# Five-axis gantry milling machine for large dies and aircraft parts

**Who needs it and why**
- Job shops that mill press dies and aircraft parts too big for their present machines, and want to stop re-clamping them.
- Each machine is built to one customer's order: four a year.

**Work**
- Parts up to 7 m long, 3.4 m wide and 1.3 m high, loaded by crane.
- Table load 8 t/m². Customers own clamps for 28 mm T-slots (DIN 650) at 250 mm pitch.
- The tool must tilt from vertical to horizontal, in any direction.

**Cutting**
- 8 kN at the cutter when roughing with a fixed tool angle; 2 kN while all five axes move.
- Spindle 200 Nm, 44 kW, 10,000 rpm.
- Rapid travel: 15 m/min lengthways, 20 across, 12 vertically; 120°/s for both rotary axes.
- Positioning within 0.05 mm over any 2 m.

**Tools**
- Customers' HSK-A100 holders, up to 25 kg with cutter.
- At least 14 tools of 150 mm diameter changed without an operator.

**Site**
- Hall bay 16 × 12 m, with 8 m of height above the foundation pit's floor.
- The crane lifts 25 t.
- 400 V three-phase, 110 kW.
- Iron and aluminium chips and cutting fluid all day; people step on whatever covers the guideways.

**Operator**
- Rides beside the cut on a railed platform: 3 kN on its floor, a 500 N push on any rail.

**Cost**
- Works cost no more than €1.6 million. Any tooling must pay for itself within four machines.

---

## What the cut asks of the machine

The face mill's tip stands 600 mm from the tilt pivot. Roughing therefore puts 8 kN × 0.6 m = 4,800 Nm on either rotary axis. At a 100 mm cutting radius the spindle's 200 Nm makes 2 kN, so contouring asks 1,200 Nm. The second is work for motors; the first needs clamps.

## What should move

| Layout | At the brief's limits | Result |
|---|---|---|
| Table moves under a fixed portal | An 8 m table with 9 m of travel sweeps 17 m of a 16 m bay | Loses on length |
| Beam runs on high side walls | Two walls, 14 m long and about 3.6 m tall | Loses on casting cost |
| Portal runs on low runways | About 51 t moves, whatever the part weighs | Chosen |

The fixed table is 5 × 8 m, in four sections. Its slots are 48 mm deep in a 52 mm plate, so a rib runs under each.

Two columns carry a fixed beam, a saddle crosses it, and a ram slides in the saddle. Working travels are 9, 5 and 1.5 m.

The beam is a ribbed box, 8.8 m long, 1,620 mm high and 1,665 mm deep. Under about 105 kN of saddle, ram and head it bends FL³/48EI = 0.06 mm over 6.8 m, leaving out shear and windows. Its section of 0.257 m² weighs 16 t over the full 8.8 m, and ribs bring it to about 20 t. The crane can lift it whole. Each runway is split into three beds of 4,725 mm.

## Nine metres without a screw

| X drive | Working | Result |
|---|---|---|
| 80 mm ball screw, 20 mm lead | Needs 750 rpm; whirls near 270 rpm over 9 m | Loses |
| Rack and pinion | Its stiffness doesn't depend on travel | Chosen |

| Axis | Need | Available |
|---|---|---|
| X | 8 kN cut + 51 t × 0.5 m/s² = 34 kN | Four drives, 50 kN |
| Y | 8 kN + about 11 t × 1 m/s² = 19 kN | Two drives, 25 kN |
| Z | 62 kN ram + 8 kN = 70 kN | 82 kN |
| C | 1,200 Nm moving, 4,800 held | 1,400; clamp 6,000 |
| A | With the tool level, the head's own weight adds about 5 kN × 0.1 m = 500 Nm: 1,700 moving, 5,300 held | 1,350, peak 2,400; clamp 6,000 |

One feed drive gives 30 Nm × 30 / 0.0637 m = 14 kN before losses. Using the same drive in all six X and Y places serves the cost aim. Drives work in pairs against each other, which takes out backlash. Size 65 roller rails carry X, Y and Z, and linear scales measure the slides themselves.

Z's travel is short enough for an 80 × 20 screw. Two hydraulic cylinders carry the ram at 62 kN / (2 × 3,770 mm²) = 82 bar. At full speed this spares the supply 62 kN × 0.2 m/s = 12 kW. They stand beside the ram: above its top position of 7.0 m, their 1,550 mm stroke would pass the 8 m limit.

## Covers that fit the hall

Each end of each runway has ten telescopic boxes, about 1,140 mm long. Five boxes would need about 2.3 m each and stretch the runway past 16 m. Their 3 mm S355 roofs are walked on. Screwed brass shoes slide on the rails and can be replaced. Pleated bellows close the beam's face.

## A head that holds 4,800 Nm

A ring motor turns C directly. For A, a 350 Nm motor drives through 20:80 teeth. It weighs 34 kg, against 124 kg for a direct motor like C's. The price is backlash, so the wheel is split: four springs × 2,080 N × 0.163 m wind its halves apart with 1,350 Nm.

The spindle is a cartridge bolted into the carrier. Two sets of sealed hybrid bearings stand in front. The rear rollers slide in a plain outer ring as the shaft warms and grows.

## Sixteen tools on the left column

A wheel holds 16 pots on an 880 mm circle, 172 mm apart, so 150 mm cutters clear each other. An arm takes the tool by its groove, and a shuttle carries it out through a rising door. Wheel and arm share one actuator type; shuttle and door share one electric cylinder type.

## Four machines a year: materials and processes

| Pieces | Material | Process | What it asks of the shape |
|---|---|---|---|
| Table, beds, feet, columns, beam, saddle | Cast iron | Full-mould casting, stress relief, milling | Raised seats; openings to every cavity |
| Ram, neck, fork, spindle carrier | Ductile iron | The same, with turned or bored seats | Bores that locate nothing stay cast |
| Fork covers, spindle hood, nose cowl | Aluminium A356 | Sand casting | Draft and a milled rim |
| Sleeve, trunnions, spindle housings | C45 | Turning, grinding | Round seats |
| Tilt gears; spindle shaft | 42CrMo4; 16MnCr5 | Turning, hardening, grinding | Room for tool run-out |
| Covers, store, chain troughs | Mild steel, S355 | Laser cutting, bending | Constant thickness |
| Guard, cradle, posts | Mild steel | Sawn box section, welding | Straight lengths |

Full moulds use up a foam pattern per casting, so the iron castings leave no lasting patterns or core boxes to pay back.

Rails, racks, bearings, motors, clamps, cylinders, energy chains and the tool clamping set are bought.

## Getting power to a turning head

Lines start at a connector box beside the runway. They pass through two chains to the left foot, up the column and along the beam. Two chains lead to the saddle and two loops to the ram. The head's motor cables use one beam chain, its encoder cables the other. Lines to the fork go through the C sleeve's 100 mm bore. Those for the spindle continue through the trunnions with free loops; cooling water crosses the tilt axis by swivels. Five stop buttons lie in a hard-wired two-channel loop.

## Building and servicing

1. Level and anchor the table. Dowel and bolt the beds together, then anchor them; fit rails and racks.
2. Run the feet on from the rails' ends, then add columns, covers and beam. Square the gantry before reaming the beam's dowels.
3. Slide the ram into the saddle while both lie on the floor, and lock it at its lowest. Run them on together, under 11 t and with their top at 5.5 m, then connect the screw. Bring in the cylinders from the side, already bolted into their stools, and connect them.
4. Bolt up the bench-built C unit, then the fork; fit the spindle carrier.
5. Add the bench-built tool store and the platform.

Hatches in feet, saddle and ram reach drives and plugs.

## Check against the brief

The model doesn't yet have any of the changes required below before release: it still has the old assembly order, the shallow platform brackets, the railing without the level rails, the bare ram rails, the door guides without sleeves, and the weaker tilt motor and springs with the shallower fork cover.

| Target | Verdict |
|---|---|
| Part 7 × 3.4 × 1.3 m | Met from above: 8 m table; 3.8 m wide with the head clear of the covers at any C angle; cutter tip rises to 1,550 mm. Low side faces: missed, see below |
| 8 t/m² on the table | To be tested |
| 28 mm slots at 250 mm | Met |
| Tool to horizontal all round | Met: ±100° tilt, ±360° turn |
| 8 kN and 2 kN | Holding torque met at 8 kN: at most 5,300 Nm against 6,000. At 2 kN, C met: 1,200 Nm against 1,400; A missed with the tool near level: 1,700 Nm against 1,350 continuous. Stiffness to be tested |
| Spindle, rapids | Met by drive ratings: 200 Nm, 44 kW, 10,000 rpm; 15, 20 and 12 m/min; 120°/s. Bearing heat at full speed to be tested |
| 0.05 mm over 2 m | To be tested |
| HSK-A100, 25 kg | Socket met: 1:10 taper, 75 mm across at 10 mm from the face, as in ISO 12164; clamping force and handling to be tested |
| 14 tools | Met: 16 |
| Bay 16 × 12 × 8 m | Met in use by the machine itself: 14.5 × 10.4 × 7.1 m. The control cabinet, chiller and power pack aren't drawn; their places in the bay must be worked out before release. Height missed during assembly: to enter the saddle from above, the ram's top must rise to about 8.8 m. Before release the assembly order must change to step 3 |
| 25 t lift | Met by estimate: beam 20 t |
| 400 V, 110 kW | Voltage met. Motor ratings add up to 121 kW, without losses, chiller and power pack. Before release the control must be set to cap the total draw at 110 kW; then to be tested |
| Chips, fluid, footsteps | Missed on the ram: up to 1.9 m of its rails and scale stands bare below the saddle, and needs a cover before release. The rest to be tested |
| Platform 3 kN | Rides on the right foot. Met at the floor's centre: 3 kN × 0.44 m on one bracket's 70 × 20 mm section gives 81 MPa, and the platform's own 0.4 t about 60 more. Missed at the outer edge: 3 kN × 0.3 m on the bracket's 30 × 20 mm tip gives 300 MPa, above the yield of 235. Before release the brackets must be deeper and reach the edge, which costs clearance below; then to be tested |
| Rail push 500 N | Brace holds at 189 MPa, but yields at 1.2 times the push; the whole railing, with the level rails asked for below, to be tested |
| €1.6 million | Not costed; full moulds and repeated drives serve it. Quotes are needed before release, also for the aluminium castings' patterns, whose pay-back within four machines isn't shown |

Open points and limits:

- With the tool level, long five-axis cuts are limited to (1,350 − 500) Nm / 0.6 m = 1.4 kN; more is available only from the tilt motor's peak torque. Before release the tilt motor and the wheel's springs must both be made 40% stronger: 1,350 Nm × 1.4 = 1,890 Nm leaves a tenth above the 1,700, as the head's weight is estimated. The longer motor needs a deeper fork cover.
- At full reach, 8 kN bends the ram about 0.12 mm and 2 kN about 0.03 mm. Heavy cuts belong higher up.
- A horizontal tool's axis gets no lower than 650 mm above the table. Along the sides of a 3.4 m wide part the limit is about 870 mm, because the fork must pass over the runway covers. Low side faces need the part raised. In one clamping, with 50 mm left for lifting the cutter off, a 1.3 m high part can rise only 1,550 − 1,300 − 50 = 200 mm: would the buyer accept a second clamping for its sides below 670 mm and its ends below 450 mm?
- The spindle passes the table's rear edge by only 15 mm, and the front edge by 985. Parts whose rear end is milled horizontally sit at least 585 mm in.
- The outer ends of Y serve only work above the runway covers; protected zones in the control keep the head off them.
- Eight neighbouring 25 kg tools unbalance the wheel by 553 Nm, above its rated 430. Heavy tools must be spread round it, and the control must check that they are.
- The platform's rear hoop is open from 835 to 1,670 mm, and the front one has only a sloping brace there. Before release both need a level rail at 1,100 mm, which in front replaces the brace.
- The large castings may hold shrinkage voids, so the first ones need sounding. The door's acetal guides may creep under their screws; before release they need steel sleeves that take the clamping force.

design.py (build123d, millimetres) builds the pieces and their assembly, and ends with product, the parts list, where each made piece names the folder of its shop programs. Its other words: bodies: what moves as one, the first standing still; joins: how the copies of a body hold; joints: a tree, each at 0 in the pose drawn; stops: copies that meet at the end of a range; couples: gears, screws, belts and cables; followers: pushed along until they touch; springs: their two ends; cables: drawn only; order: each copy with the way it comes from, and how far; show: about six seconds of the product at work; stands: false if it is held, hung or bolted down; mounted: what a wall, door or bench holds; slings: cloth or cord fast to two bodies; carries: the load of its use; yearly: how many are made in a year; spec: the ratings, loads, sizes and flows of such a product; drives: what moves each axis; tools: tool points with their payload; tolerances: datums, sizes and fits that matter, by piece. Part 1 of 6:

FILE: design.py
"""Five-axis travelling-gantry milling machine: X gantry, Y saddle, Z ram, C fork, A tilt and a motor spindle."""
import math
from collections import defaultdict
from contextlib import contextmanager
from functools import cache
from typing import NamedTuple

from build123d import *


UP, DOWN, RIGHT, LEFT, BACK, FRONT = (Vector(v) for v in ((0, 0, 1), (0, 0, -1), (1, 0, 0), (-1, 0, 0), (0, 1, 0), (0, -1, 0)))
HERE, FLIP, SIDES = Location(), Rot(180, 0, 0), (-1, 1)
HAND = {-1: "Left", 1: "Right"}
CUT = Mode.SUBTRACT
PITCH = {4: 0.7, 6: 1, 8: 1.25, 10: 1.5, 12: 1.75, 14: 2, 16: 2, 20: 2.5, 24: 3}
TAP_DRILL = {4: 3.3, 6: 5, 8: 6.8, 10: 8.5, 12: 10.2, 14: 12, 16: 14, 20: 17.5, 24: 21}
CLEAR = {4: 4.5, 6: 6.6, 8: 9, 10: 11, 12: 13.5, 14: 15, 16: 17.5, 20: 22, 24: 25}
SUNK_HEAD = 2.24  # diameters, ISO 10642
SLIP, TIGHT, PRESSED, SHRUNK = 0.06, 0.02, 0.05, 0.08  # off a spigot, on a bearing's seat, under a hub, under a rotor; a bore for an outer ring or a stator is H7
PRINT = 200  # how far a core stands out of its window
SCREW_PAD = (60, 5)  # a faced boss under the head of a large screw


def facing(origin, normal, x=None):
    """A frame on a face: z along its normal."""
    return Plane(origin, x_dir=x, z_dir=normal).location


def up(z):
    return Pos(0, 0, z)


def across(width, middle=0):
    return middle - width / 2, middle + width / 2


def inset(span, by):
    return span[0] + by, span[1] - by


def row(count, pitch, middle=0):
    return [middle + (k - (count - 1) / 2) * pitch for k in range(count)]


def grid(x_pitch, y_pitch, x_count=2, y_count=2):
    return [(x, y) for x in row(x_count, x_pitch) for y in row(y_count, y_pitch)]


def circle(d, count, start=0):
    return [polar(d / 2, start + 360 * k / count) for k in range(count)]


def steps(start, *lands):
    """The outline of a turned face from its lands: (diameter, end) or, for a cone, (diameter, end, last diameter)."""
    points = []
    for d, end, *last in lands:
        points += [p for p in ((d / 2, start), ((last or [d])[0] / 2, end)) if p not in points]
        start = end
    return points


class Bore(NamedTuple):
    """A drilled hole that runs down the z axis of its frame."""
    at: Location
    d: float
    depth: float
    tapped: bool = False
    fine: float = 0  # the pitch, if it isn't the coarse one
    reamed: bool = False
    sunk: float = 0  # across its countersink

    @property
    def pitch(self):
        return self.fine or PITCH[self.d]

    @property
    def core(self):
        return self.d - self.fine if self.fine else TAP_DRILL[self.d]


class Bolts(NamedTuple):
    """A bolted joint. Its frame lies on the tapped face, and the screws come down z through the grip."""
    d: int
    length: int
    grip: float
    spots: list
    head: str = "ISO4762"

    def clear(self, *frames):
        sunk = SUNK_HEAD * self.d * (self.head == "ISO10642")
        return [Bore(f * Pos(x, y, self.grip), CLEAR[self.d], self.grip, sunk=sunk) for f in frames or [HERE] for x, y in self.spots]

    def tapped(self, *frames, through=0):
        depth = math.ceil((through or self.length - self.grip) + 2 * PITCH[self.d])
        return [Bore(f * Pos(x, y), self.d, depth, True) for f in frames or [HERE] for x, y in self.spots]


class Turned(NamedTuple):
    outside: list
    inside: list = []
    edge: float = 1  # chamfer on every outside corner
    drilled: float = 0  # a hole that is left as drilled


class Bent(NamedTuple):
    """Sheet bent along one direction: the corners of its middle line in a plane."""
    plane: Plane
    line: list
    length: float
    t: float

    @property
    def radius(self):
        return 1.5 * self.t


class Tube(NamedTuple):
    w: float
    h: float
    wall: float
    length: float
    mitres: tuple = (0, 0)


class Chain(NamedTuple):
    radius: float  # of the middle line
    height: float
    width: float
    side: float
    pitch: float
    bare: float  # length without crossbars either side of a feed, where the cables leave


class Slide(NamedTuple):
    """Frames on the face that rides on the carriages; z points into the casting, x along the rails."""
    carriages: list
    drives: list
    strikers: list
    reader: Location
    switch: Location


# ---- Axes, and the pose
OVERTRAVEL = 25  # beyond each end of a working travel: the switch trips in it, before the stop
X_STROKE, Y_STROKE, Z_STROKE = (working + 2 * OVERTRAVEL for working in (9000, 5000, 1500))
C_RANGE, A_RANGE = 360, 100
X_POSE, Y_POSE, Z_POSE, C_POSE = 3550, 180, 500, 30
X_RANGE, Y_RANGE, Z_RANGE = across(X_STROKE, -X_POSE), across(Y_STROKE, -Y_POSE), across(Z_STROKE, -Z_POSE)
# The ends of Y serve work that stands above the runway covers. Lower down, the controller's protected zones keep the head off the covers, as off the table

# ---- Guides, racks and drives, shared by X, Y and Z
GUIDE_H = 90  # size 65 roller guide: rail seat to carriage top
RAIL_SECTION = [(31.5, 0), (31.5, 20), (22, 28), (22, 36), (31.5, 44), (31.5, 52), (28.5, 55)]
RAIL_W, RAIL_H, RAIL_SINK = 63, 55, 22
CARRIAGE_W, CARRIAGE_BODY, CARRIAGE_L, CARRIAGE_STEEL, CARRIAGE_FLANGE, CARRIAGE_GAP = 170, 126, 300, 230, 37, 12
CARRIAGE_BOLTS, CARRIAGE_SINK = Bolts(14, 60, CARRIAGE_FLANGE, grid(110, 142)), 24  # they go in from the flange's side, on the bench
RAIL_PITCH, RACK_PITCH = 75, 135  # of their screws
LEDGE, LEDGE_RELIEF = (24, 8), (4, -3)  # the milled shoulder that a rail, a rack or a row of carriages is pushed against
DOWEL, SMALL_DOWEL = (25, 80), (12, 50)
PAD_H, RAIL_PAD, SCALE_PAD, STOP_PAD = 15, RAIL_W + 2 * LEDGE[0], 40, (130, 100)
TOOTH_PITCH, PINION_TEETH, BACKLASH, ROOT_ROUND = 16, 25, 0.3, 0.34
PINION_R = TOOTH_PITCH * PINION_TEETH / math.tau
PINION_TURN = 360 / (TOOTH_PITCH * PINION_TEETH)  # degrees a mm
RACK_BACK, RACK_H, RACK_SINK, RACK_LINE = 110, 50, 13, 90
RACK_PAD = (56, RACK_BACK + LEDGE[0])
DRIVE_FLANGE, DRIVE_BODY, DRIVE_HUB, DRIVE_MOTOR = (300, 20), (240, 120), 130, (170, 290)  # across, long
DRIVE_NOSE, DRIVE_HOLE, DRIVE_BOSS = 200, 220, (320, 60)  # a drive goes in from inside the casting; the play of its screws sets the mesh
DRIVE_SEAT = up(DRIVE_BOSS[1])
DRIVE_BOLTS = Bolts(12, 45, DRIVE_FLANGE[1], circle(274, 8, 22.5))
MOTOR_CAP, MOTOR_PLUG = (120, 50), (36, 30)
DRIVE_TOP = DRIVE_BODY[1] + DRIVE_MOTOR[1] + MOTOR_CAP[1] + MOTOR_PLUG[1]
STOP, STOP_SINK, BUFFER, BUFFER_STUD = (100, 80, 80), (26, 20), (80, 120), (12, 35)  # two buffers take the gantry's 1.6 kJ at full speed, within 90
STOP_BOLTS = Bolts(16, 90, STOP[2] - STOP_SINK[1], grid(0, 44, 1, 2))
BUFFER_SEAT = facing((STOP[0] / 2, 0, GUIDE_H / 2), RIGHT)
STOP_REACH = STOP[0] + BUFFER[1] + 5  # striker to stop block at the end of the travel
SCALE, READER, SWITCH, SENSOR_FOOT = (20, 3), (60, 36, 86), (40, 36, 82), (104, 36, 10)
SENSOR_BOLTS, SENSOR_LEAD = Bolts(6, 20, SENSOR_FOOT[2], grid(86, 0, 2, 1)), 16
DOG, DOG_BOLTS, UNDER_PAD = (*SENSOR_FOOT[:2], PAD_H), Bolts(6, 25, PAD_H, SENSOR_BOLTS.spots, "ISO7380"), up(-PAD_H)  # trips the overtravel switch
DOG_LEAD = (DOG[0] + SWITCH[0]) / 2 - OVERTRAVEL  # its edge reaches the switch's face at the end of the working travel


def rail_bolts(length):
    return Bolts(16, 60, RAIL_H - RAIL_SINK, grid(RAIL_PITCH, 0, round(length / RAIL_PITCH), 1))


def rack_bolts(length):
    return Bolts(12, 60, RACK_H - RACK_SINK, [(x, RACK_LINE) for x in row(round(length / RACK_PITCH), RACK_PITCH)])


# ---- Table: four sections on levelling wedges in the foundation pit
WEDGE = (280, 160, 100)
TABLE, TABLE_PLATE, TABLE_END = (2500, 4000, 350), 52, 100  # the spindle passes both its ends
SLOT_PITCH, SLOTS, SLOT_NECK, SLOT_HEAD = 250, 10, (28, 28), (46, 20)  # T-slot DIN 650 - 28 H8
TABLE_RIB, TABLE_BAYS, TABLE_FILLET, DRAFT = 34, 5, 28, 1.5
ANCHOR_SINK, ANCHOR_BOSS = (50, 305), 110
TABLE_ANCHORS = Bolts(20, 80, TABLE[2] - ANCHOR_SINK[1], grid(6 * SLOT_PITCH, 1600, 2, 3))
TABLES = [Pos(x, y + TABLE_END - TABLE[1], WEDGE[2]) for x, y in grid(*TABLE[:2])]

# ---- Runways: three bed sections each, bolted and dowelled end to end; the rails bridge their joints
RUNWAY_X, BED_L, BED_H, BED_W, BED_FLANGE, BED_WALL, BED_SECTIONS = 3330, 4725, 270, 1010, (1280, 45), 40, 3
X_RAILS, X_SCALE, X_STOP, X_SWITCH = (-450, 450), -250, 230, 300  # lanes across the runway
BED_BAYS, BED_EARS, BED_END_Z = 8, (1230, 45, 200), 130
BED_ANCHORS = Bolts(20, 80, BED_FLANGE[1] + SCREW_PAD[1], grid(1160, 740, 2, 7))
SPLICE_BOLTS, BED_DOWELS = Bolts(24, 130, 2 * BED_EARS[1], grid(1120, 66), "ISO4017"), [Pos(x, 0) for x in across(780)]
X_RAIL_L, X_RAIL_PIECES, X_RACK_L = 33 * RAIL_PITCH, 5, 616 * TOOTH_PITCH
X_RAIL_BOLTS, X_RACK_BOLTS = rail_bolts(X_RAIL_L), rack_bolts(X_RACK_L)


def on_bed(x):
    return facing((x, 0, BED_H), UP, BACK)


# ---- Feet
FOOT_Z = WEDGE[2] + BED_H + GUIDE_H
FOOT_H, FOOT_SKIRT, FOOT_KINK = 1090, 470, (350, 750)
FOOT_W, FOOT_Y, FOOT_TOP_W, FOOT_TOP_Y = 1500, (60, 2380), 1180, (400, 2180)
FOOT_MID = sum(FOOT_Y) / 2
WALL, DECK, RIB = 35, 50, 30  # of the gantry's castings
FOOT_RIBS, FOOT_RIB_WINDOW, HATCH = row(2, 840, FOOT_MID), (660, 230), (440, (830, 1950))
FOOT_INLET = ((-700, -580), (1280, 1610))  # cable slot in the left foot's floor
FEET = {s: Pos(s * RUNWAY_X, 0, FOOT_Z) for s in SIDES}
RUNWAY_MID = FOOT_MID - X_POSE
BEDS = {s: [Pos(s * RUNWAY_X, y, WEDGE[2]) for y in row(BED_SECTIONS, BED_L, RUNWAY_MID)] for s in SIDES}


def under_foot(x, y=FOOT_MID):
    return facing((x, y, 0), UP, BACK)


def on_flank(side, y, z):
    """A frame on a foot's outer slope."""
    rise, run = FOOT_H - FOOT_SKIRT, (FOOT_W - FOOT_TOP_W) / 2
    return facing((side * (FOOT_W / 2 - (z - FOOT_SKIRT) * run / rise), y, z), (side * rise, 0, run), FRONT * side)


X_SLIDE = Slide([under_foot(x, y) for x in X_RAILS for y in row(3, 890, FOOT_MID)], [under_foot(0, y) for y in row(2, 440, FOOT_MID)],
                [under_foot(X_STOP)], under_foot(X_SCALE), under_foot(X_SWITCH))
SLOPE_Z = (FOOT_SKIRT + FOOT_H) / 2
FOOT_REAR = facing((0, (FOOT_Y[1] + FOOT_TOP_Y[1]) / 2, SLOPE_Z), (0, FOOT_H - FOOT_SKIRT, FOOT_Y[1] - FOOT_TOP_Y[1]), RIGHT)
FOOT_STOPS = {s: [FOOT_REAR * Pos(-s * 480, 0), on_flank(s, 1850, 1010)] for s in SIDES}  # for the table's side, and for the platform or the store
FOOT_DOORS = {s: on_flank(s, FOOT_MID, SLOPE_Z) * Rot(0, 0, 90) for s in SIDES}  # to the X drives
STATION, STATION_BASE, STATION_WALL, MUSHROOM, GLAND = (68, 68, 53), 27, 2.5, (40, 39), (24, 25)
STATION_BOLTS, STATION_LEAD = Bolts(4, 10, STATION_WALL, [(-20, -27), (20, 27)]), Pos(0, 160)
LEAD_GLAND, LEAD_GLAND_THREAD = (19, 5.5, 23), (16, 1.5, -7, 0)  # across flats, top of its hexagon, high
STATION_ENTRY = facing((0, STATION[1] / 2, STATION_BASE / 2), BACK)

# ---- Telescopic runway covers: four sets of ten boxes
BOXES, BOX_L, BOX_T, BOX_STEP, BOX_HALF, BOX_TOP, BOX_HEM = 10, 1140, 3, 9, 748, 468, -5  # a set shuts 123 beyond the end of X, so the buffers have their stroke
BULKHEAD_T, END_PLATE_T, BULKHEAD_WINDOW, WINDOW_Z = 6, 15, (440, 200), 220
SHOE, WIPER, WIPER_Y = (130, 80, 10), (1300, 30, BOX_STEP - BOX_T), BOX_L - 20
SHOE_NOTCH, SHOE_BOLTS, SHOE_SEAT = 20, Bolts(6, 16, SHOE[2], grid(80, 0, 2, 1), "ISO10642"), facing((0, 0, 44), BACK, RIGHT)  # the shoes wear, and are changed
SHOES = [Pos(x, 0, RAIL_H - GUIDE_H) for x in X_RAILS]
END_PLATE_PLAY = 1.5  # either side, in the first and the last box
SIDE_WIPER = (360, *WIPER[1:])
CATCH = (1200, 20, 5)  # under each box's roof; it takes the next bulkhead's lip along
CATCH_Y = WIPER_Y - (WIPER[1] + CATCH[1]) / 2
BOX_DRAWN, BOX_SHUT = CATCH_Y - CATCH[1] / 2, BULKHEAD_T + SHOE[2]  # from one box to the next
FLANGE_SEAT = facing((0, 0, WINDOW_Z), BACK, RIGHT)
FLANGE_BOLTS = Bolts(10, 30, END_PLATE_T, grid(1280, 240), "ISO7380")
BED_END_BOLTS = Bolts(16, 35, END_PLATE_T, grid(480, 0, 2, 1))
END_PLATE_SEAT = facing((0, 0, BED_END_Z - BED_H - GUIDE_H), BACK, RIGHT)
BOX_BOLTS = Bolts(6, 12, BOX_T, grid(1000, 0, 2, 1), "ISO7380")
BOX_SEATS = {0: Pos(0, -END_PLATE_T / 2, BOX_TOP - BOX_T), BOXES - 1: Pos(0, BOX_L - END_PLATE_T / 2, BOX_TOP - BOX_T - (BOXES - 1) * BOX_STEP)}
COVER_SETS = {-1: Pos(0, FOOT_Y[0]) * Rot(0, 0, 180), 1: Pos(0, FOOT_Y[1])}  # on the foot's front and rear


def cover_box(k):
    half, top = (v - k * BOX_STEP - BOX_T / 2 for v in (BOX_HALF, BOX_TOP))
    lap = 0 if k else END_PLATE_T  # over the flange
    return Bent(Plane.XZ.offset((lap - BOX_L) / 2), [(-half, BOX_HEM), (-half, top), (half, top), (half, BOX_HEM)], BOX_L + lap, BOX_T)


# ---- Columns: the right one; x runs outward from the runway's middle
COLUMN_H, SHAFT_W, SHAFT_Y = 2550, 800, (780, 2350)
FLARE_H, FRONT_APEX, SIDE_APEX = 800, 1900, (1440, 1280)
PILASTER_X, PILASTER_Y, PILASTER_Z = (120, 540), (400, 1700), 730
CAPITAL_X, CAPITAL_Y = (-520, 660), (300, 2440)
COLUMN_WELL, MANHOLE = (660, (830, 1850)), (450, 800)
WELL_Y = sum(COLUMN_WELL[1]) / 2
COLUMN_BOLTS = Bolts(24, 100, DECK + SCREW_PAD[1], [(x, y) for y in row(5, 380, 1290) for x in across(580)], "ISO4017")
BEAM_BOLTS = COLUMN_BOLTS._replace(spots=grid(1070, 320, 2, 5))
COLUMN_DOWELS, BEAM_DOWELS = [Pos(290, 720), Pos(-290, 1860)], [Pos(535, 480), Pos(-535, -480)]
CAPITAL_MID = (sum(CAPITAL_X) / 2, 1120)
MANHOLE_SEAT, MANHOLE_COVER = facing((0, SHAFT_Y[1], 1400), BACK, RIGHT), (560, 910, 4)
MANHOLE_BOLTS = Bolts(8, 16, MANHOLE_COVER[2], grid(510, 780), "ISO7380")
LAMP, LAMP_AT, LAMP_BOLTS = (440, 130, 200), {-1: (2275, 2110), 1: (1200, 1920)}, Bolts(10, 25, 8, grid(480, 80))
BOTTLE, BOTTLE_STAND, BOTTLE_BOLTS = (280, 1200), 175, Bolts(12, 30, 12, grid(700, 330))
BOTTLE_SEAT, HOSE_INLET = facing((PILASTER_X[1], 1400, 1870), RIGHT, UP), facing((PILASTER_X[1], 1400, 1100), RIGHT)
COLUMNS = {s: FEET[s] * up(FOOT_H) for s in SIDES}


def lamp_seat(side):
    return facing((-side * SHAFT_W / 2, *LAMP_AT[side]), LEFT * side, UP)


def capital_seat(side):
    return Pos(side * CAPITAL_MID[0], CAPITAL_MID[1], COLUMN_H) * FLIP


# ---- Beam
BEAM_Z = FOOT_Z + FOOT_H + COLUMN_H
BEAM = up(BEAM_Z)
BEAM_L, BEAM_H, BEAM_Y, BEAM_FRONT_WALL = 8800, 1620, (235, 1900), 40
BEAM_CELLS, BEAM_CELL, BEAM_TUNNEL, BEAM_WINDOW = 7, 1250, 800, 600
BEAM_LID, BEAM_LID_BOLTS = (BEAM_WINDOW + 80, 3), Bolts(6, 12, 3, circle(BEAM_WINDOW + 45, 4, 45), "ISO7380")
BEAM_WINDOWS = [facing((x, BEAM_Y[1], BEAM_H / 2), BACK, RIGHT) for x in row(BEAM_CELLS, BEAM_CELL)]
Y_RAILS, Y_PINIONS, Y_SCALE, Y_STOP, Y_SWITCH = (180, 1280), 700, 1080, 470, 330  # lanes up the beam's face
Y_RAIL_L, Y_RACK_L, Y_SENSORS = 6960, 6560, -340
Y_RAIL_BOLTS, Y_RACK_BOLTS = rail_bolts(Y_RAIL_L), rack_bolts(Y_RACK_L)
RISER_X, RISER_D, TUNNEL_Y, FEED_SLOT, FEED_Y = 3420, 400, 1000, (420, 130), 360  # cable ways
BELLOWS_END, BELLOWS_Y, BELLOWS_Z, FOLDS, CLOTH = 4500, (4, 70), (3850, 5648), 105, 2  # 7.3 m of cloth, drawn out to 6.15
FRAME_FOLDS, HANGER_W = range(7, FOLDS, 15), 90  # these folds are stiff frames, with a hanger on the upper track's lip and a glider in the lower track
HANGER = [(24, -20), (31, -20), (31, 40), (39, 40), (39, 20), (46, 20), (46, 50), (24, 50)]  # y, and z from the cloth's top
GLIDER = ((2, 230), (8, 28))
TRACK_L, TRACKS, SHEET = 2930, 3, 4
TRACK_BOLTS = Bolts(8, 16, SHEET, grid(2400, 0, 2, 1), "ISO7380")
LOWER_TRACK = Bent(Plane.YZ, [(25, SHEET / 2), (-282, SHEET / 2), (-282, 236), (-242, 236)], TRACK_L, SHEET)
UPPER_TRACK = Bent(Plane.YZ, [(15, SHEET / 2), (-48, SHEET / 2), (-48, 200), (-12, 200)], TRACK_L, SHEET)
LOWER_TRACK_SEATS, UPPER_TRACK_SEATS = ([facing((x, BEAM_Y[0], z), FRONT, RIGHT) for x in row(TRACKS, TRACK_L)] for z in (30, 1600))
TRACK_STAY = Bent(Plane.YZ, [(-40, SHEET / 2), (60, SHEET / 2), (60, 256), (400, 256)], 80, SHEET)
STAY_SEATS, STAY_BOLTS = [Pos(s * 2760, 480) * FLIP for s in SIDES], TRACK_BOLTS._replace(spots=grid(44, 0, 2, 1))
END_COVER_Z = (BELLOWS_Z[0] + GLIDER[1][1] + SHEET, BELLOWS_Z[1] - SHEET)  # the gliders pass under it
END_COVER_SEATS = [facing((s * BEAM_L / 2, 400, sum(END_COVER_Z) / 2 - BEAM_Z), RIGHT * s, FRONT) for s in SIDES]
END_COVER = Bent(Plane.XZ, [(-100, SHEET / 2), (328, SHEET / 2), (328, BELLOWS_END - BEAM_L / 2)], END_COVER_Z[1] - END_COVER_Z[0], SHEET)
END_COVER_BOLTS = Bolts(8, 16, SHEET, grid(0, 550, 1, 3), "ISO7380")


def on_beam(x, z):
    return facing((x, BEAM_Y[0] - PAD_H, z), FRONT, RIGHT)


# ---- Energy chains. Two chains that face each other make an oval, which travels half as far as its driver
BAR, BAR_INSET, PIN_HEAD = 8, 10, 4
Y_CHAIN, Y_CHAIN_HALF, Y_CHAIN_Y = Chain(418, 160, 350, 21, 180, 700), 2870, 281
FASCIA = Bent(Plane.YZ, [(-179, 270), (-179, SHEET / 2), (179, SHEET / 2), (179, 270)], TRACK_L, SHEET)
FASCIA_BOLTS = TRACK_BOLTS._replace(spots=[(x, 60) for x, _ in TRACK_BOLTS.spots])
FASCIA_SEATS = [Pos(x, Y_CHAIN_Y, BEAM_H) for x in row(TRACKS, TRACK_L)]
Y_OVAL = Pos(Y_POSE / 2, Y_CHAIN_Y, BEAM_Z + BEAM_H + SHEET + Y_CHAIN.radius + Y_CHAIN.height / 2)
CRADLE_BAR = Tube(250, 50, 3, 2 * Y_CHAIN_HALF)  # the cradle carries the upper run: its wheels roll between the side bands, and nothing else of it meets the chain
CRADLE_WHEEL = (2 * Y_CHAIN.radius - Y_CHAIN.height, 20)
WHEEL_FLANGE = (CRADLE_WHEEL[0] + 14, 20)
CRADLE_GAP = CRADLE_WHEEL[0] / 2 - 12 - CRADLE_BAR.h  # half the room between its bars
CRADLE_POST, CRADLE_POSTS, CRADLE_NOSE = Tube(140, 140, 4, 2 * CRADLE_GAP), row(4, 1600)[1:], (240, 60)
CRADLE_HALF = CRADLE_GAP + CRADLE_BAR.h - 10  # of the plates that are welded to its bars
AXLE, AXLE_CAP, AXLE_BOLT = (40, 344), (60, SHEET), TRACK_BOLTS._replace(spots=[(0, 0)])
WHEEL_HOLE, WHEEL_PLAY, HUB_BOLTS = 40.5, 2.5, Bolts(8, 40, CRADLE_WHEEL[1], circle(104, 3), "ISO10642")
AXLE_ENDS = [end * up(AXLE[1] / 2) for end in (HERE, FLIP)]
# At the left end, two cheeks stand for the post, and a sloped bracket ties each end of the axle to them: x from that axle, toward the middle
CRADLE_CHEEK = [(370, -CRADLE_HALF), (1110, -CRADLE_HALF), (1110, 20), (850, 210), (850, CRADLE_HALF), (640, CRADLE_HALF), (640, 170), (370, 170)]
AXLE_BRACKET, BRACKET_TIE = [(-270, -200), (490, -200), (490, -130), (-50, 310), (-270, 150)], (430, -140)
BRACKET_BOLTS = AXLE_BOLT._replace(spots=[(0, 0), BRACKET_TIE])
X_CHAIN, X_CHAIN_HALF, X_CHAIN_X = Chain(173, 80, 250, 12, 125, 620), 2900, -4300
CHAIN_END_BOLTS = TRACK_BOLTS._replace(spots=grid(0, 60, 1, 2))  # an end bracket lies between the side bands, and the end links are pinned to it
FIXED_END_BOLTS, FIXED_ENDS = CHAIN_END_BOLTS._replace(length=20, grip=2 * SHEET), across(700)
Y_FIXED_ENDS, HEAD_HOLE = [Pos(x, 0) for x in FIXED_ENDS], 18  # the hole clears a screw of the trough
TROUGH, TROUGHS = Bent(Plane.XZ, [(-129, 100), (-129, SHEET / 2), (129, SHEET / 2), (129, 100)], 2700, SHEET), 4
SLEEPER, TROUGH_BOLTS = (340, 41, 20), Bolts(8, 16, SHEET, grid(0, 1000, 1, 3), "ISO7380")
TROUGH_ENDS = [Pos(spot) * Rot(0, 0, 90) for spot in TROUGH_BOLTS.spots[::2]]
SLEEPER_NUTS = [Bore(Pos(x, 0, SLEEPER[2]), TROUGH_BOLTS.d, SLEEPER[2]) for x in (0, *(y for _, y in CHAIN_END_BOLTS.spots))]
X_OVAL = Pos(X_CHAIN_X, (FOOT_MID + RUNWAY_MID) / 2, SLEEPER[2] + SHEET + X_CHAIN.radius + X_CHAIN.height / 2)
TOW_ARM, TOW_SEAT, TOW_BOLTS = ((-460, 70), 80, 10), Pos(-640, FOOT_MID) * FLIP, Bolts(12, 30, 10, grid(80, 0, 2, 1))
TOW_END = Pos(X_CHAIN_X + RUNWAY_X - TOW_SEAT.position.X, 0, TOW_ARM[2]) * Rot(0, 0, 90)
CONNECTOR_BOX, CONNECTOR_AT = (250, 600, 400), Pos(-4750, RUNWAY_MID, SLEEPER[2])
CONNECTOR_BOLTS = TROUGH_BOLTS._replace(spots=grid(0, CONNECTOR_BOX[1] + 50, 1, 2))

# ---- Guard behind the beam chains: two welded halves. Sizes of the right one's middle line, from the beam's top
GUARD_X, GUARD_Y, GUARD_Z, GUARD_BEVEL, GUARD_POST_X, GUARD_GAP = 3435, 510, 1235, 220, 200, 4
GUARD_SECTION, GUARD_MITRE, GUARD_FOOT = (250, 50, 3), 22.5, (370, 90, 12)
GUARD_LEG = Tube(*GUARD_SECTION, GUARD_Z - GUARD_BEVEL - GUARD_FOOT[2], (0, GUARD_MITRE))
GUARD_CORNER = Tube(*GUARD_SECTION, math.hypot(GUARD_BEVEL, GUARD_BEVEL), (-GUARD_MITRE, GUARD_MITRE))
GUARD_RAIL = Tube(*GUARD_SECTION, GUARD_X - GUARD_BEVEL - GUARD_GAP / 2, (-GUARD_MITRE, 0))
GUARD_POST = Tube(*GUARD_SECTION, GUARD_Z - GUARD_SECTION[0] / 2 - GUARD_FOOT[2])
GUARD_BOLTS, GUARD_FEET = Bolts(12, 35, GUARD_FOOT[2], grid(320, 48)), [Pos(x, 0) for x in (GUARD_POST_X, GUARD_X)]
GUARDS = {s: Pos(0, GUARD_Y, BEAM_H) * Rot(0, 0, 90 - 90 * s) for s in SIDES}

# ---- Terminal cabinets on the beam
CABINET, CABINET_WALL, CABINET_INLET, CABINET_X, CABINET_Y = (450, 600, 920), 3, 240, 3655, 860
CABINETS = {s: Pos(s * CABINET_X, CABINET_Y, BEAM_H) for s in SIDES}
CABINET_BOLTS, DOOR_BOLTS = Bolts(8, 16, CABINET_WALL, grid(330, 460), "ISO7380"), Bolts(6, 12, CABINET_WALL, grid(420, 890), "ISO7380")
CABINET_DOOR = facing((0, CABINET[1] / 2, CABINET[2] / 2), BACK, RIGHT)
DOOR_HOLE = 7  # ISO 273, coarse
BOSS = (20, 20)
CABINET_HUB, CABINET_BOARD, CABINET_TERMINALS = (facing((0, CABINET_WALL + BOSS[1] - CABINET[1] / 2, z), BACK, RIGHT) for z in (820, 680, 420))
BOARD, TRUNK_SOCKET, BOARD_SOCKETS = (160, 100, 1.6), (-66, -3), [(x, 32) for x in row(7, 18.5, 9.5)]
STOP_SOCKETS, SENSOR_SOCKETS, PIN_PITCH = BOARD_SOCKETS[:2], BOARD_SOCKETS[2:], 3.81
HUB, HUB_PORT, HUB_PORTS, HUB_FIXING = (180, 70, 45), (16, 12), row(7, 24), Bolts(6, 12, 3, grid(204, 0, 2, 1), "ISO7380")  # supply, uplink and five encoders
BOARD_BOLTS = Bolts(4, 10, BOARD[2], grid(148, 88))
TERMINALS, TERMINAL_BOLTS, TERMINAL_WAYS = (300, 70, 60), Bolts(6, 12, 3, grid(340, 0, 2, 1), "ISO7380"), row(9, 34)

# ---- Saddle: x from the ram's axis
SADDLE_Z, SADDLE_H, SADDLE_W, SADDLE_WALL, SADDLE_DECK = 3950, 1580, 1760, 40, 45
SADDLE = Pos(Y_POSE, 0, SADDLE_Z)
SADDLE_Y = (-580, BEAM_Y[0] - PAD_H - GUIDE_H)
RAM_Y, RAM_W, RAM_D = -835, 840, 630
WAY_W, WAY_Y = 880, RAM_Y + RAM_D / 2 + GUIDE_H  # the recess that the ram runs in
CHANNEL_W, CHANNEL_Y, CHANNEL_WINDOW, SADDLE_RIBS = 400, -200, (220, 200), (560, 1140)
CHEEK_X, CHEEK_WELL, CHEEK_WELL_Y = 660, (280, 260), -90
SERVICE_HOLE, SERVICE_LID, SERVICE_BOLTS = (320, 604), (400, 660, 3), Bolts(6, 12, 3, grid(370, 500), "ISO7380")
CHEEK_HATCHES = [Pos(s * CHEEK_X, -228) * FLIP for s in SIDES]  # the Y drives come out downward
PEEP, PEEP_AT = (110, 60), (530, 140)
Z_RAILS, Z_SCALE, Z_SENSORS, Z_RAIL_L = (-350, 350), 240, 1020, 3400
Z_RAIL_BOLTS = rail_bolts(Z_RAIL_L)


def behind_saddle(x, lane):
    return facing((x, SADDLE_Y[1], BEAM_Z + lane - SADDLE_Z), FRONT, RIGHT)


def in_way(x, z):
    return facing((x, WAY_Y, z), BACK, UP)


Y_SLIDE = Slide([behind_saddle(x, z) for z in Y_RAILS for x in row(3, CHEEK_X)], [behind_saddle(s * CHEEK_X, Y_PINIONS) for s in SIDES],
                [behind_saddle(0, Y_STOP)], behind_saddle(Y_SENSORS, Y_SCALE), behind_saddle(Y_SENSORS, Y_SWITCH))
Z_SLIDE = Slide([in_way(x, z) for x in Z_RAILS for z in row(3, 560, 740)], [], [], in_way(Z_SCALE, Z_SENSORS), in_way(-Z_SCALE, Z_SENSORS))

# ---- Z drive: an 80 x 20 ball screw hangs from a bearing housing on the saddle; z from the saddle's top
SCREW_Y, SCREW_LEAD = -345, 20
SCREW_SEAT = Pos(0, SCREW_Y, SADDLE_H)
BRIDGE, BRIDGE_BORE = (600, 330, 60), 150
BRIDGE_BOLTS = Bolts(20, 90, BRIDGE[2], [(x, y) for x in across(530) for y in (10, 120)])
Z_HOUSING = Turned(steps(45, (BRIDGE_BORE - SLIP, 60), (330, 90), (260, 280)), steps(45, (100, 100), (145, 145), (190, 280)))
Z_HOUSING_SEAT, Z_HOUSING_BOLTS = up(BRIDGE[2]), Bolts(16, 60, 30, circle(296, 4, 45))
THRUST_SEAT, THRUST, THRUST_BOLTS = up(100), (60, 145, 45), Bolts(8, 60, 45, circle(120, 8))
Z_MOTOR_SEAT, Z_MOTOR_BOLTS = up(280), Bolts(12, 45, 20, circle(228, 4))
Z_MOTOR_FLANGE, Z_MOTOR_BODY, Z_MOTOR, Z_SHAFT = (260, 20), (190, 140), (190, 380), (45, 60)
Z_MOTOR_TOP = Z_MOTOR_BODY[1] + Z_MOTOR[1] + MOTOR_CAP[1] + MOTOR_PLUG[1]
KEY_HOLES = [Bore(Rot(0, 0, 30) * facing((Z_HOUSING.outside[-1][0], 0, z), RIGHT), 25, 37) for z in (192, 243)]  # to the coupling's clamp screws
THRUST_TRACK, SCREW_NUT, SCREW_THREAD = 44, (60, 85, 24), (60, 2, 143, 172)
BALL_SCREW = Turned(steps(-1810, (80, 100), (60, 172), (Z_SHAFT[0], 215)))
COUPLING = Turned(steps(180, (110, 205), (96, 230), (110, 255)), steps(180, (Z_SHAFT[0], 255)))
BALL_NUT = Turned(steps(-25, (165, 0), (125 - SLIP, 190)), steps(-25, (80.2, 190)))  # DIN 69051
NUT_BRACKET, NUT_BOSS, NUT_BORE, NUT_Z = (420, 50, 100), 230, 125, 1780
NUT_BOLTS, NUT_BRACKET_BOLTS = Bolts(12, 45, 25, circle(145, 8, 22.5)), Bolts(20, 80, NUT_BRACKET[1], grid(50, 280) + grid(50, 370))
NUT_REACH = SCREW_Y - RAM_Y - RAM_D / 2

# ---- Balance cylinders, and the chain boxes on their posts
CYLINDER_X, POST_X, CYLINDER_Y = 590, 950, -680
STOOL_BOSS, STOOL_BORE, STOOL_BASE, STOOL_TAIL = (190, 230), 104, 45, (260, 420)
STOOL_BOLTS = Bolts(20, 80, STOOL_BASE + SCREW_PAD[1], [(x, y) for x in across(100) for y in (180, 370)])
STOOL_SEATS = [Pos(s * (CYLINDER_X + POST_X) / 2, CYLINDER_Y, SADDLE_H) for s in SIDES]
STOOL_TOPS = [Pos(x, 0, STOOL_BOSS[1]) for x in across(POST_X - CYLINDER_X)]
FOOT_PLATE = (186, 20)
FOOT_PLATE_BOLTS = Bolts(12, 45, FOOT_PLATE[1], circle(150, 4))
BARREL = Turned(steps(-440, (100, 0), FOOT_PLATE, (100, 1275)), steps(-440, (40.1, -361), (80, 1251), (12, 1275)))  # its cushioned ends are the stops of Z
PISTON_ROD = Turned(steps(-1010, (24, -930), (40, 915), (79.9, 975)))
ROD_PORTS = {s: facing((s * CYLINDER_X, SADDLE_Y[0], SADDLE_H - 145), FRONT) for s in SIDES}  # oil comes in under the pistons: 82 bar carries the ram's 62 kN
POST, MAST, MAST_ARM, MAST_SEAT = Tube(100, 100, 6, 330), Tube(100, 100, 6, 1170), Tube(100, 100, 6, 580), Pos(0, -70, SADDLE_H)
MAST_END = facing((0, MAST_ARM.h / 2, Y_CHAIN_Y - MAST_SEAT.position.Y + MAST.h / 2), BACK, RIGHT)  # under the arm
CHAIN_BOX_W, CHAIN_BOX_Y, CHAIN_BOX_H, CHAIN_BOX_BEVEL, CHAIN_BOX_TOP = 400, (-460, 70), 500, 230, 90  # its rear is open to the cables
CHAIN_BOX_EAVE, CHAIN_BOX_RIDGE = CHAIN_BOX_H - CHAIN_BOX_BEVEL, CHAIN_BOX_Y[0] + CHAIN_BOX_BEVEL
CHAIN_BOX_HOOD = Bent(Plane.YZ, [(CHAIN_BOX_Y[0], 0), (CHAIN_BOX_Y[0], CHAIN_BOX_EAVE), (CHAIN_BOX_RIDGE, CHAIN_BOX_H), (CHAIN_BOX_RIDGE + CHAIN_BOX_TOP, CHAIN_BOX_H)], CHAIN_BOX_W, SHEET)
CABLE_SHIELD, CABLE_SHIELD_SEAT = [(0, 0), (270, 0), (270, 290), (190, 370), (0, 370)], facing((CHAIN_BOX_W / 2, -180, 60), FRONT, RIGHT)  # before the motor cables' slack
LOOP, LOOP_X, LOOP_Y, LOOP_Z, LOOP_LEG = Chain(210, 96, 280, 12, 110, 0), 710, -960, 5345, 875
LOOP_GAP, LOOP_GUIDE_Z = LOOP.width + SHEET + 4, (-280, 200)  # the loop's fixed end is bolted in a channel, which its outer run lies against
LOOP_BACK = LOOP_X + LOOP.radius + LOOP.height / 2 + SHEET + 2 - POST_X
LOOP_GUIDE = Bent(Plane.XY.offset(sum(LOOP_GUIDE_Z) / 2), [(LOOP_BACK - 45 * (k in (0, 3)), SIDES[k // 2] * LOOP_GAP / 2) for k in range(4)], LOOP_GUIDE_Z[1] - LOOP_GUIDE_Z[0], SHEET)
LOOP_END_T, LOOP_END_Z = 10, LOOP_Z + LOOP_LEG - LOOP.pitch / 2  # each end link is pinned to a tapped bracket between its side bands
LOOP_END_BOLTS = TRACK_BOLTS._replace(spots=grid(60, 160))
LOOP_END_SEAT = facing((LOOP_BACK - SHEET / 2, 0, LOOP_END_Z - SADDLE_Z - SADDLE_H - STOOL_BOSS[1] - FOOT_PLATE[1] - POST.length), RIGHT, UP)

# ---- Ram: z from its lower end, x and y from the C axis
RAM_Z, RAM_H, RAM_BACK_WALL, RAM_EDGE = 3280, 3460, 32, 20
RAM = Pos(Y_POSE, RAM_Y, RAM_Z)
RAM_RIBS, RAM_TUNNEL = (900, 1750, 2600), 420
BREAST, BREAST_W, BREAST_Z, BROW_W, BROW_Z, BROW_R = 100, 600, (1670, 1830), 740, (2930, 3020), 110
SHOULDER_X, SHOULDER_Z, SHOULDER_WALL, SHOULDER_WINDOW = 580, (2690, 3410), 28, (3100, 3370)
LOOP_POCKET = (LOOP.height + 5, LOOP.width + 5)
SHOULDER_SEATS = {s: facing((s * (LOOP_X - LOOP.radius + LOOP_POCKET[0] / 2), LOOP_Y - RAM_Y, LOOP_END_Z - RAM_Z), RIGHT * s, UP) for s in SIDES}  # for the loops' moving ends
SHOULDER_BOLTS = Bolts(8, 40, SHOULDER_X - SHOULDER_SEATS[1].position.X, LOOP_END_BOLTS.spots, "ISO10642")
LUG_X, LUG_W, LUG_Z, LUG_GUSSET = 650, 160, (1500, 1550), 420
NAME_PLATE, NAME_SEAT = (780, 250, 3), facing((0, -RAM_D / 2, 1520), FRONT, RIGHT)
NAME_BOLTS = Bolts(6, 12, NAME_PLATE[2], grid(740, 210), "ISO7380")
RAM_HATCH = facing((0, RAM_D / 2 - PAD_H, 450), BACK, RIGHT)  # to the C unit's plugs, clamp and encoder, with the ram lowered
LID, LID_BOLTS = (490, 3), Bolts(6, 12, 3, circle(460, 4, 45), "ISO7380")


def on_ram(x, z=RAM_H / 2):
    return facing((x, RAM_D / 2, z), BACK, UP)


# ---- C axis: z from the fork's top
NECK_D, NECK_H, NECK_GAP, NECK_WALL, NECK_DECK, NECK_GROOVE = 900, 230, 4, 28, 45, (80, 92)
C_AXIS = RAM * up(-NECK_H)
C_TURNED = C_AXIS * Rot(0, 0, C_POSE)
C_PILOT, C_TOP, C_SEAL, C_BEARING, C_BEARING_Z = 520, 380, (520, 560, 20), (350, 540, 45), 50
C_STATOR, C_STATOR_Z = (352, 440, 210), 160
# The bores that locate nothing stay as cast, with play. In place of a spigot, two dowels locate ram to neck, neck to lid and sleeve to fork.
# They are reamed through both, once the joint is clocked true to the lower bearing and bolted
CAST_PLAY = 6
C_BORES = steps(NECK_GAP, (C_SEAL[1], 28), (C_BEARING[1] + CAST_PLAY, 95), (460, 140), (C_STATOR[1] + CAST_PLAY, C_TOP))
C_TUBE = steps(NECK_GAP, (610, 110), (610, 165, C_PILOT), (C_PILOT, C_TOP))
C_SPIGOT = 416
C_RECESS, RAM_MOUTH = C_SPIGOT + CAST_PLAY, C_PILOT + 2 * CAST_PLAY
NECK_DOWELS, C_LID_DOWELS, FORK_DOWELS = ([Pos(spot) for spot in circle(d, 2, start)] for d, start in ((690, 0), (484, 60), (280, 0)))
LEAD_IN = 2  # on the bores and spigots of castings
C_SLEEVE = Turned(steps(0, (C_SPIGOT, 50), (C_BEARING[0] - SLIP, 95), (300, 150), (280 - SLIP, 340), (216, 400), (200 + TIGHT, 424), (200 + TIGHT, 427, 200 - SLIP), (200 - SLIP, 490), (130 - SLIP, 532)),
                  steps(0, (180, 150), (100, 532)))
C_ROTOR = Turned(steps(C_STATOR_Z, (350, 360)), steps(C_STATOR_Z, (280, 340), (220, 360)))
C_LID_T, C_LID_SPIGOT, C_LID_POCKET, C_UPPER_BEARING, C_UPPER_Z = 50, (320, 10), (28, 15), (200, 250, 24), 400
C_LID = Turned(steps(-16, (C_STATOR[0] - SLIP, -C_LID_SPIGOT[1]), (C_STATOR[1] - CAST_PLAY, 0), (C_PILOT - 4, C_LID_T)),  # its pilot centres the stator on the upper bearing
               steps(-16, (C_LID_SPIGOT[0], 0), (C_UPPER_BEARING[1], C_LID_T)), LEAD_IN)
NECK_BOLTS = Bolts(20, 80, NECK_DECK, [polar(345, side + a) for side in (0, 180) for a in (-45, -15, 15, 45)])
C_INNER_BOLTS, C_OUTER_BOLTS = Bolts(12, 80, C_BEARING_Z, circle(385, 24)), Bolts(12, 50, 32, circle(505, 24))
C_ROTOR_BOLTS, C_STATOR_BOLTS = Bolts(10, 35, 20, circle(250, 10)), Bolts(10, 60, 45, circle(400, 6, 30))
C_LID_BOLTS, C_LEAD = Bolts(12, 80, C_LID_T, circle(484, 6, 30)), facing((C_PILOT / 2, 0, 335), RIGHT)
C_WATER = [Rot(0, 0, angle) * C_LEAD for angle in across(30, 180)]
CLAMP, CLAMP_BOLTS = (200.1, 460, 60), Bolts(12, 80, 60, circle(425, 6))  # the same on C and A: 6000 Nm, against 4800 from 8 kN at the cutter
ENCODER_RING, ENCODER_LIFT, ANGLE_READER = Turned(steps(-22, (200, 8)), steps(-22, (130, 0), (100, 8))), 42, (50, 36, 42)
ENCODER_BOLTS = Bolts(6, 20, 8, circle(115, 4))
READER_SEAT = Pos(0, ENCODER_RING.outside[0][0] + ANGLE_READER[1] / 2 + 0.5, CLAMP[2])

# ---- Fork: from the pivot, with the A axis along x
FORK_TOP, FORK_GAP, FORK_ROOF, FORK_WALL, FORK_DECK = 700, 510, 400, 32, 55
FORK = C_TURNED * up(-FORK_TOP)
FORK_ROWS = [(0, 385, -385, 692), (255, 380, -383, 692), (400, 364, -378, 690), (480, 342, -372, 686), (540, 315, -365, 680)]  # x, half depth, bottom, top
COVER_ROWS = [(540, 313, -363, 678), (575, 292, -356, 670), (605, 258, -342, 652), (625, 210, -315, 620)]
COVER_ROOM = [(540, 298, -349, 664), (570, 281, -344, 658), (597, 252, -333, 644), (613, 212, -311, 617)]
FORK_CORNER, FORK_RIM = 90, 38
COLLAR, COLLAR_ROOM = [(360, 455), (455, 610), (455, 690), (445, FORK_TOP)], [(325, 465), (420, 620), (420, FORK_TOP - FORK_DECK)]
ARM_FACE, ARM_WALL = FORK_ROWS[-1][0], FORK_GAP / 2 + FORK_DECK
ARMS = {s: facing((0, 0, 0), RIGHT * s, UP) for s in SIDES}  # z runs outward along the A axis, x up
FORK_BOLTS, FORK_BORE, HEAD_RELIEF = Bolts(20, 90, FORK_DECK, circle(280, 8, 22.5)), 180, (360, 408, 16)
COVER_NOTCHES = [(-345, 0, 180), *((x, s * y, s * a) for s in SIDES for x, y, a in ((-173, 255, 115), (200, 295, 90), (560, 295, 90), (660, 120, 0)))]  # and the way they open
COVER_BOLTS, COVER_NOTCH, COVER_WALL = Bolts(8, 25, 12, [n[:2] for n in COVER_NOTCHES], "ISO10642"), 20, 12
A_SEAL, A_BEARING, A_BEARING_U = (210, 250, 15), (210, 380, 40), 290
A_BORES = steps(FORK_GAP / 2, (A_SEAL[1], 280), (316, A_BEARING_U), (A_BEARING[1], ARM_WALL))
A_OUTER_BOLTS, A_INNER_BOLTS = Bolts(12, 45, 27, circle(350, 16)), Bolts(12, 50, 25, circle(240, 16))
TRUNNION_LANDS, TRUNNION_BORE = [(120 - SLIP, 245), (A_BEARING[0] - SLIP, 330), (280, 355), (200 - SLIP, 405)], 100
DRIVE_TRUNNION = Turned(steps(237, *TRUNNION_LANDS), steps(237, (TRUNNION_BORE, 405)))
FITTING_RING = (120.2, 208, 4.5)  # between carrier and clamp trunnion, ground to what the stack of the two bearings measures
CLAMP_TRUNNION = Turned(steps(237, (120 - SLIP, 245 + FITTING_RING[2]), *TRUNNION_LANDS[1:3], (200 - SLIP, 435), (130 - SLIP, 477)), steps(237, (TRUNNION_BORE, 477)))
TRUNNION_BOLTS, TRUNNION_FLANGE = Bolts(16, 190, 160, circle(164, 8, 22.5)), up(A_BEARING_U + A_BEARING[2])
CLAMP_TRUNNION_BOLTS = TRUNNION_BOLTS._replace(length=220, grip=190)
CLAMP_RING, CLAMP_U = (390, 464), 375
FORK_BOARD = ARMS[1] * Pos(320, 0, ARM_WALL + BOSS[1]) * Rot(0, 0, 90)
HEAD_PAD, HEAD_PAD_SEAT = (100, 340, 40), facing((400, 376, 200), BACK, RIGHT)  # for the stop and the tool release button
HEAD_STOP, BUTTON_SEAT, BUTTON_THREAD, BUTTON_HEAD = HEAD_PAD_SEAT * Pos(0, -110), HEAD_PAD_SEAT * Pos(0, 120), (16, 1, -15, 0), (18, 3)
PLUG_SEATS = [facing((s * 430, -367, z), FRONT) for s in SIDES for z in (480, 600)]
PLUG_BOSS, PLUG_THREAD, PLUG_HEAD, PLUG_KEY = (44, 30), (24, 1.5, -14, 0), (29, 4), 12
DRAIN, FORK_DRAINS = 10, [facing((s * 340, 0, FORK_ROWS[0][2]), DOWN) for s in SIDES]

# ---- A drive in the left arm: z from the motor's seat
MODULE, TILT_PINION, TILT_WHEEL, WHEEL_U, WHEEL_BORE = 5, 20, 80, 355, 200  # spur teeth
WHEEL_T, SPRUNG_T, WHEEL_HUB, WHEEL_TIP = 50, 20, 264, MODULE * (TILT_WHEEL + 2) - 0.1
WHEEL_BLANK = Turned(steps(0, (WHEEL_HUB - SLIP, SPRUNG_T), (WHEEL_TIP, WHEEL_T)), steps(0, (WHEEL_BORE, WHEEL_T)))
SPRUNG_BLANK = Turned(steps(SLIP, (WHEEL_TIP, SPRUNG_T)), steps(SLIP, (WHEEL_HUB, SPRUNG_T)))  # this half turns on the wheel's hub, behind the trunnion's flange
WHEEL_BOLTS = Bolts(12, 100, 25 + WHEEL_T, A_INNER_BOLTS.spots)
WHEEL_SPRING, SPRING_R, SPRING_ANGLES = (12.5, 25, 32), 163, row(4, 90)  # 38 free, 2080 N each: they press the halves on opposite flanks with 1350 Nm
SPRING_POCKET, POCKET_CORNER = (25.6, 38.5, 12.8), 5.5  # the cutter runs out sideways at its corners
POCKET_SHIFT = (SPRING_POCKET[1] - WHEEL_SPRING[2]) / 2
SPRUNG_TURN = math.degrees(2 * BACKLASH / (MODULE * TILT_WHEEL))  # takes up the backlash
SETTING_HOLES = Bolts(6, 0, WHEEL_T, circle(2 * SPRING_R, 2, 90))  # two pins keep the halves wound up until the pinion is in
GREASE_SEAT, GREASE_BOSS, GREASE_THREAD = facing((-380, 376, 208), BACK), (30, 36), (6, 1, -5.5, 0)  # a pipe leads from it round the wheel into the mesh

GREASE_HEX, GREASE_HEAD = (7, 3), steps(3, (6, 4.4, 4.9), (4.9, 5.8), (4.9, 6.8, 6.5), (6.5, 7.9), (6.5, 10.5, 3.2))  # DIN 71412 A
TILT_SEAT = Pos(MODULE * (TILT_PINION + TILT_WHEEL) / 2, 0, 430)
HORSESHOE, WHEEL_ROOM = (336, 424), 464
TILT_BEARING, TILT_BEARINGS_Z, TILT_STATOR, TILT_ROTOR = (60, 110, 22), (-6, 78), (230, 310, 110), (180, 228, 86)
MOTOR_FLANGE = Turned(steps(-6, (HORSESHOE[0] - SLIP, 0), (410, 22), (TILT_STATOR[0] - SLIP, 26), (135, 96)), steps(-6, (110, 16), (100, 78), (110, 96)))
MOTOR_FLANGE_BOLTS, TILT_STATOR_BOLTS = Bolts(12, 45, 22, [polar(190, a) for a in row(5, 50)]), Bolts(10, 45, 28, circle(280, 4, 45))
TILT_STATOR_SEAT, TILT_ROTOR_Z = up(22), 34
ROTOR_BELL = Turned(steps(30, (TILT_ROTOR[0] + SHRUNK, 120), (192, 126), (80, 158)), steps(30, (150, 105), (50, 158)))
BELL_SPACER, BELL_NUT = (50.1, 72, 5), (45, 68, 15)
TILT_SPACER = (60.1, 72, TILT_BEARINGS_Z[1] - TILT_BEARINGS_Z[0] - TILT_BEARING[2])  # ground to the preload, so that the nut clamps bell and inner rings solid
PINION_SHAFT = Turned(steps(-78, (MODULE * (TILT_PINION + 2), -22), (72, -6), (60 + TIGHT, 99), (50 + PRESSED, 157), (45, 176)))  # the bell is shrunk on: 1500 Nm by friction, against 600 at the peak
PINION_FACE, PINION_THREAD = (-78, -22), (45, 1.5, 161, 176)
PINION_RELIEF = (42.7, (157, 161))
KEY, KEY_Z, KEY_FLOOR, KEYWAY_TOP = (45, 14, 9), 130, 19.5, 28.8  # DIN 6885 A on a shaft of 50

# ---- Spindle carrier and spindle: z from the pivot
CARRIER, CARRIER_Z, CARRIER_BORE, CARRIER_TUBE, CARRIER_EDGE = (490, 430), (-210, 100), 280, 320, 25
CARRIER_ROOM, CARRIER_ROOM_Z, CARRIER_WELL = (420, 380), (-170, 70), (42, 200)
CARRIER_WELL_X = 184
RING_LEAD_IN = 7  # long, for the O-rings
PORT_BOSS, PORT_THREAD, NIPPLE_HEX = (36, 165), (16, 1.5, -12, 0), (22, 7)  # the water ports
WATER_PORTS = {s: arm * up(PORT_BOSS[1]) for s, arm in ARMS.items()}
SWIVEL = Turned(steps(PORT_THREAD[2], (PORT_THREAD[0], 0), (21, 30)), steps(PORT_THREAD[2], (7.5, 10), (16, 16), (12, 30)))  # turns with the carrier, while its nipple stays with the hose
NIPPLE = Turned(steps(10, (16 - SLIP, 16), (12 - SLIP, 36), (13, 41.8), *((14.2, z, 12.8) for z in row(4, 4.8, 53.8))), steps(10, (7.5, 61)))
PORT_RELIEF = steps(-16, (CARRIER_BORE, -10, CARRIER_BORE + 3), (CARRIER_BORE + 3, 10), (CARRIER_BORE + 3, 16, CARRIER_BORE))  # the O-ring passes the ports untouched
CARRIER_DRAINS = grid(260, 330)  # the sealing air's tube takes the last
HOOD_BASE, HOOD_TOP, HOOD_H, HOOD_WALL, HOOD_FLANGE = (440, 360), (320, 270), 260, 8, (470, 424, 10)
HOOD_BOLTS = Bolts(8, 25, HOOD_FLANGE[2], grid(300, 396), "ISO10642")
COWL_ROWS = [(0, 486, 426), (50, 481, 421), (100, 474, 413), (145, 460, 398), (180, 428, 370), (208, 350, 316)]  # the belly round the nose: depth under the carrier, width, thickness
COWL_ROOM = [(0, 470, 410), (50, 465, 405), (100, 458, 397), (143, 444, 382), (175, 415, 357), (200, 344, 308)]
COWL_CORNER, COWL_MOUTH, COWL_BOLTS = 150, 264, HOOD_BOLTS._replace(spots=grid(440, 380))
HOOD_LEAN = (HOOD_BASE[1] - HOOD_TOP[1]) / 2 / HOOD_H
HOOD_LID, HOOD_LID_Z, HOOD_WINDOW, HOOD_LID_BOLTS = (280, 160, 3), 145, (220, 100), Bolts(6, 12, 3, grid(254, 134), "ISO7380")
HOOD_LID_SEAT = facing((0, HOOD_LID_Z * HOOD_LEAN - HOOD_BASE[1] / 2, HOOD_LID_Z), (0, -1, HOOD_LEAN), RIGHT)
RATING_PLATE, RATING_SEAT = (436, 160, 3), facing((0, -CARRIER[1] / 2, -116), FRONT, RIGHT)
RATING_BOLTS = Bolts(6, 12, RATING_PLATE[2], grid(400, 130), "ISO7380")
NOSE_Z, FRONT_BEARING, FRONT_BEARINGS_Z, REAR_BEARING, REAR_BEARING_Z = -420, (110, 170, 56), (-390, -294), (70, 110, 20), 160
HSK = (76, 50, 71)  # HSK-A100, ISO 12164, 1:10 and 75 at 10 from the face: across at the face, long, across at its end
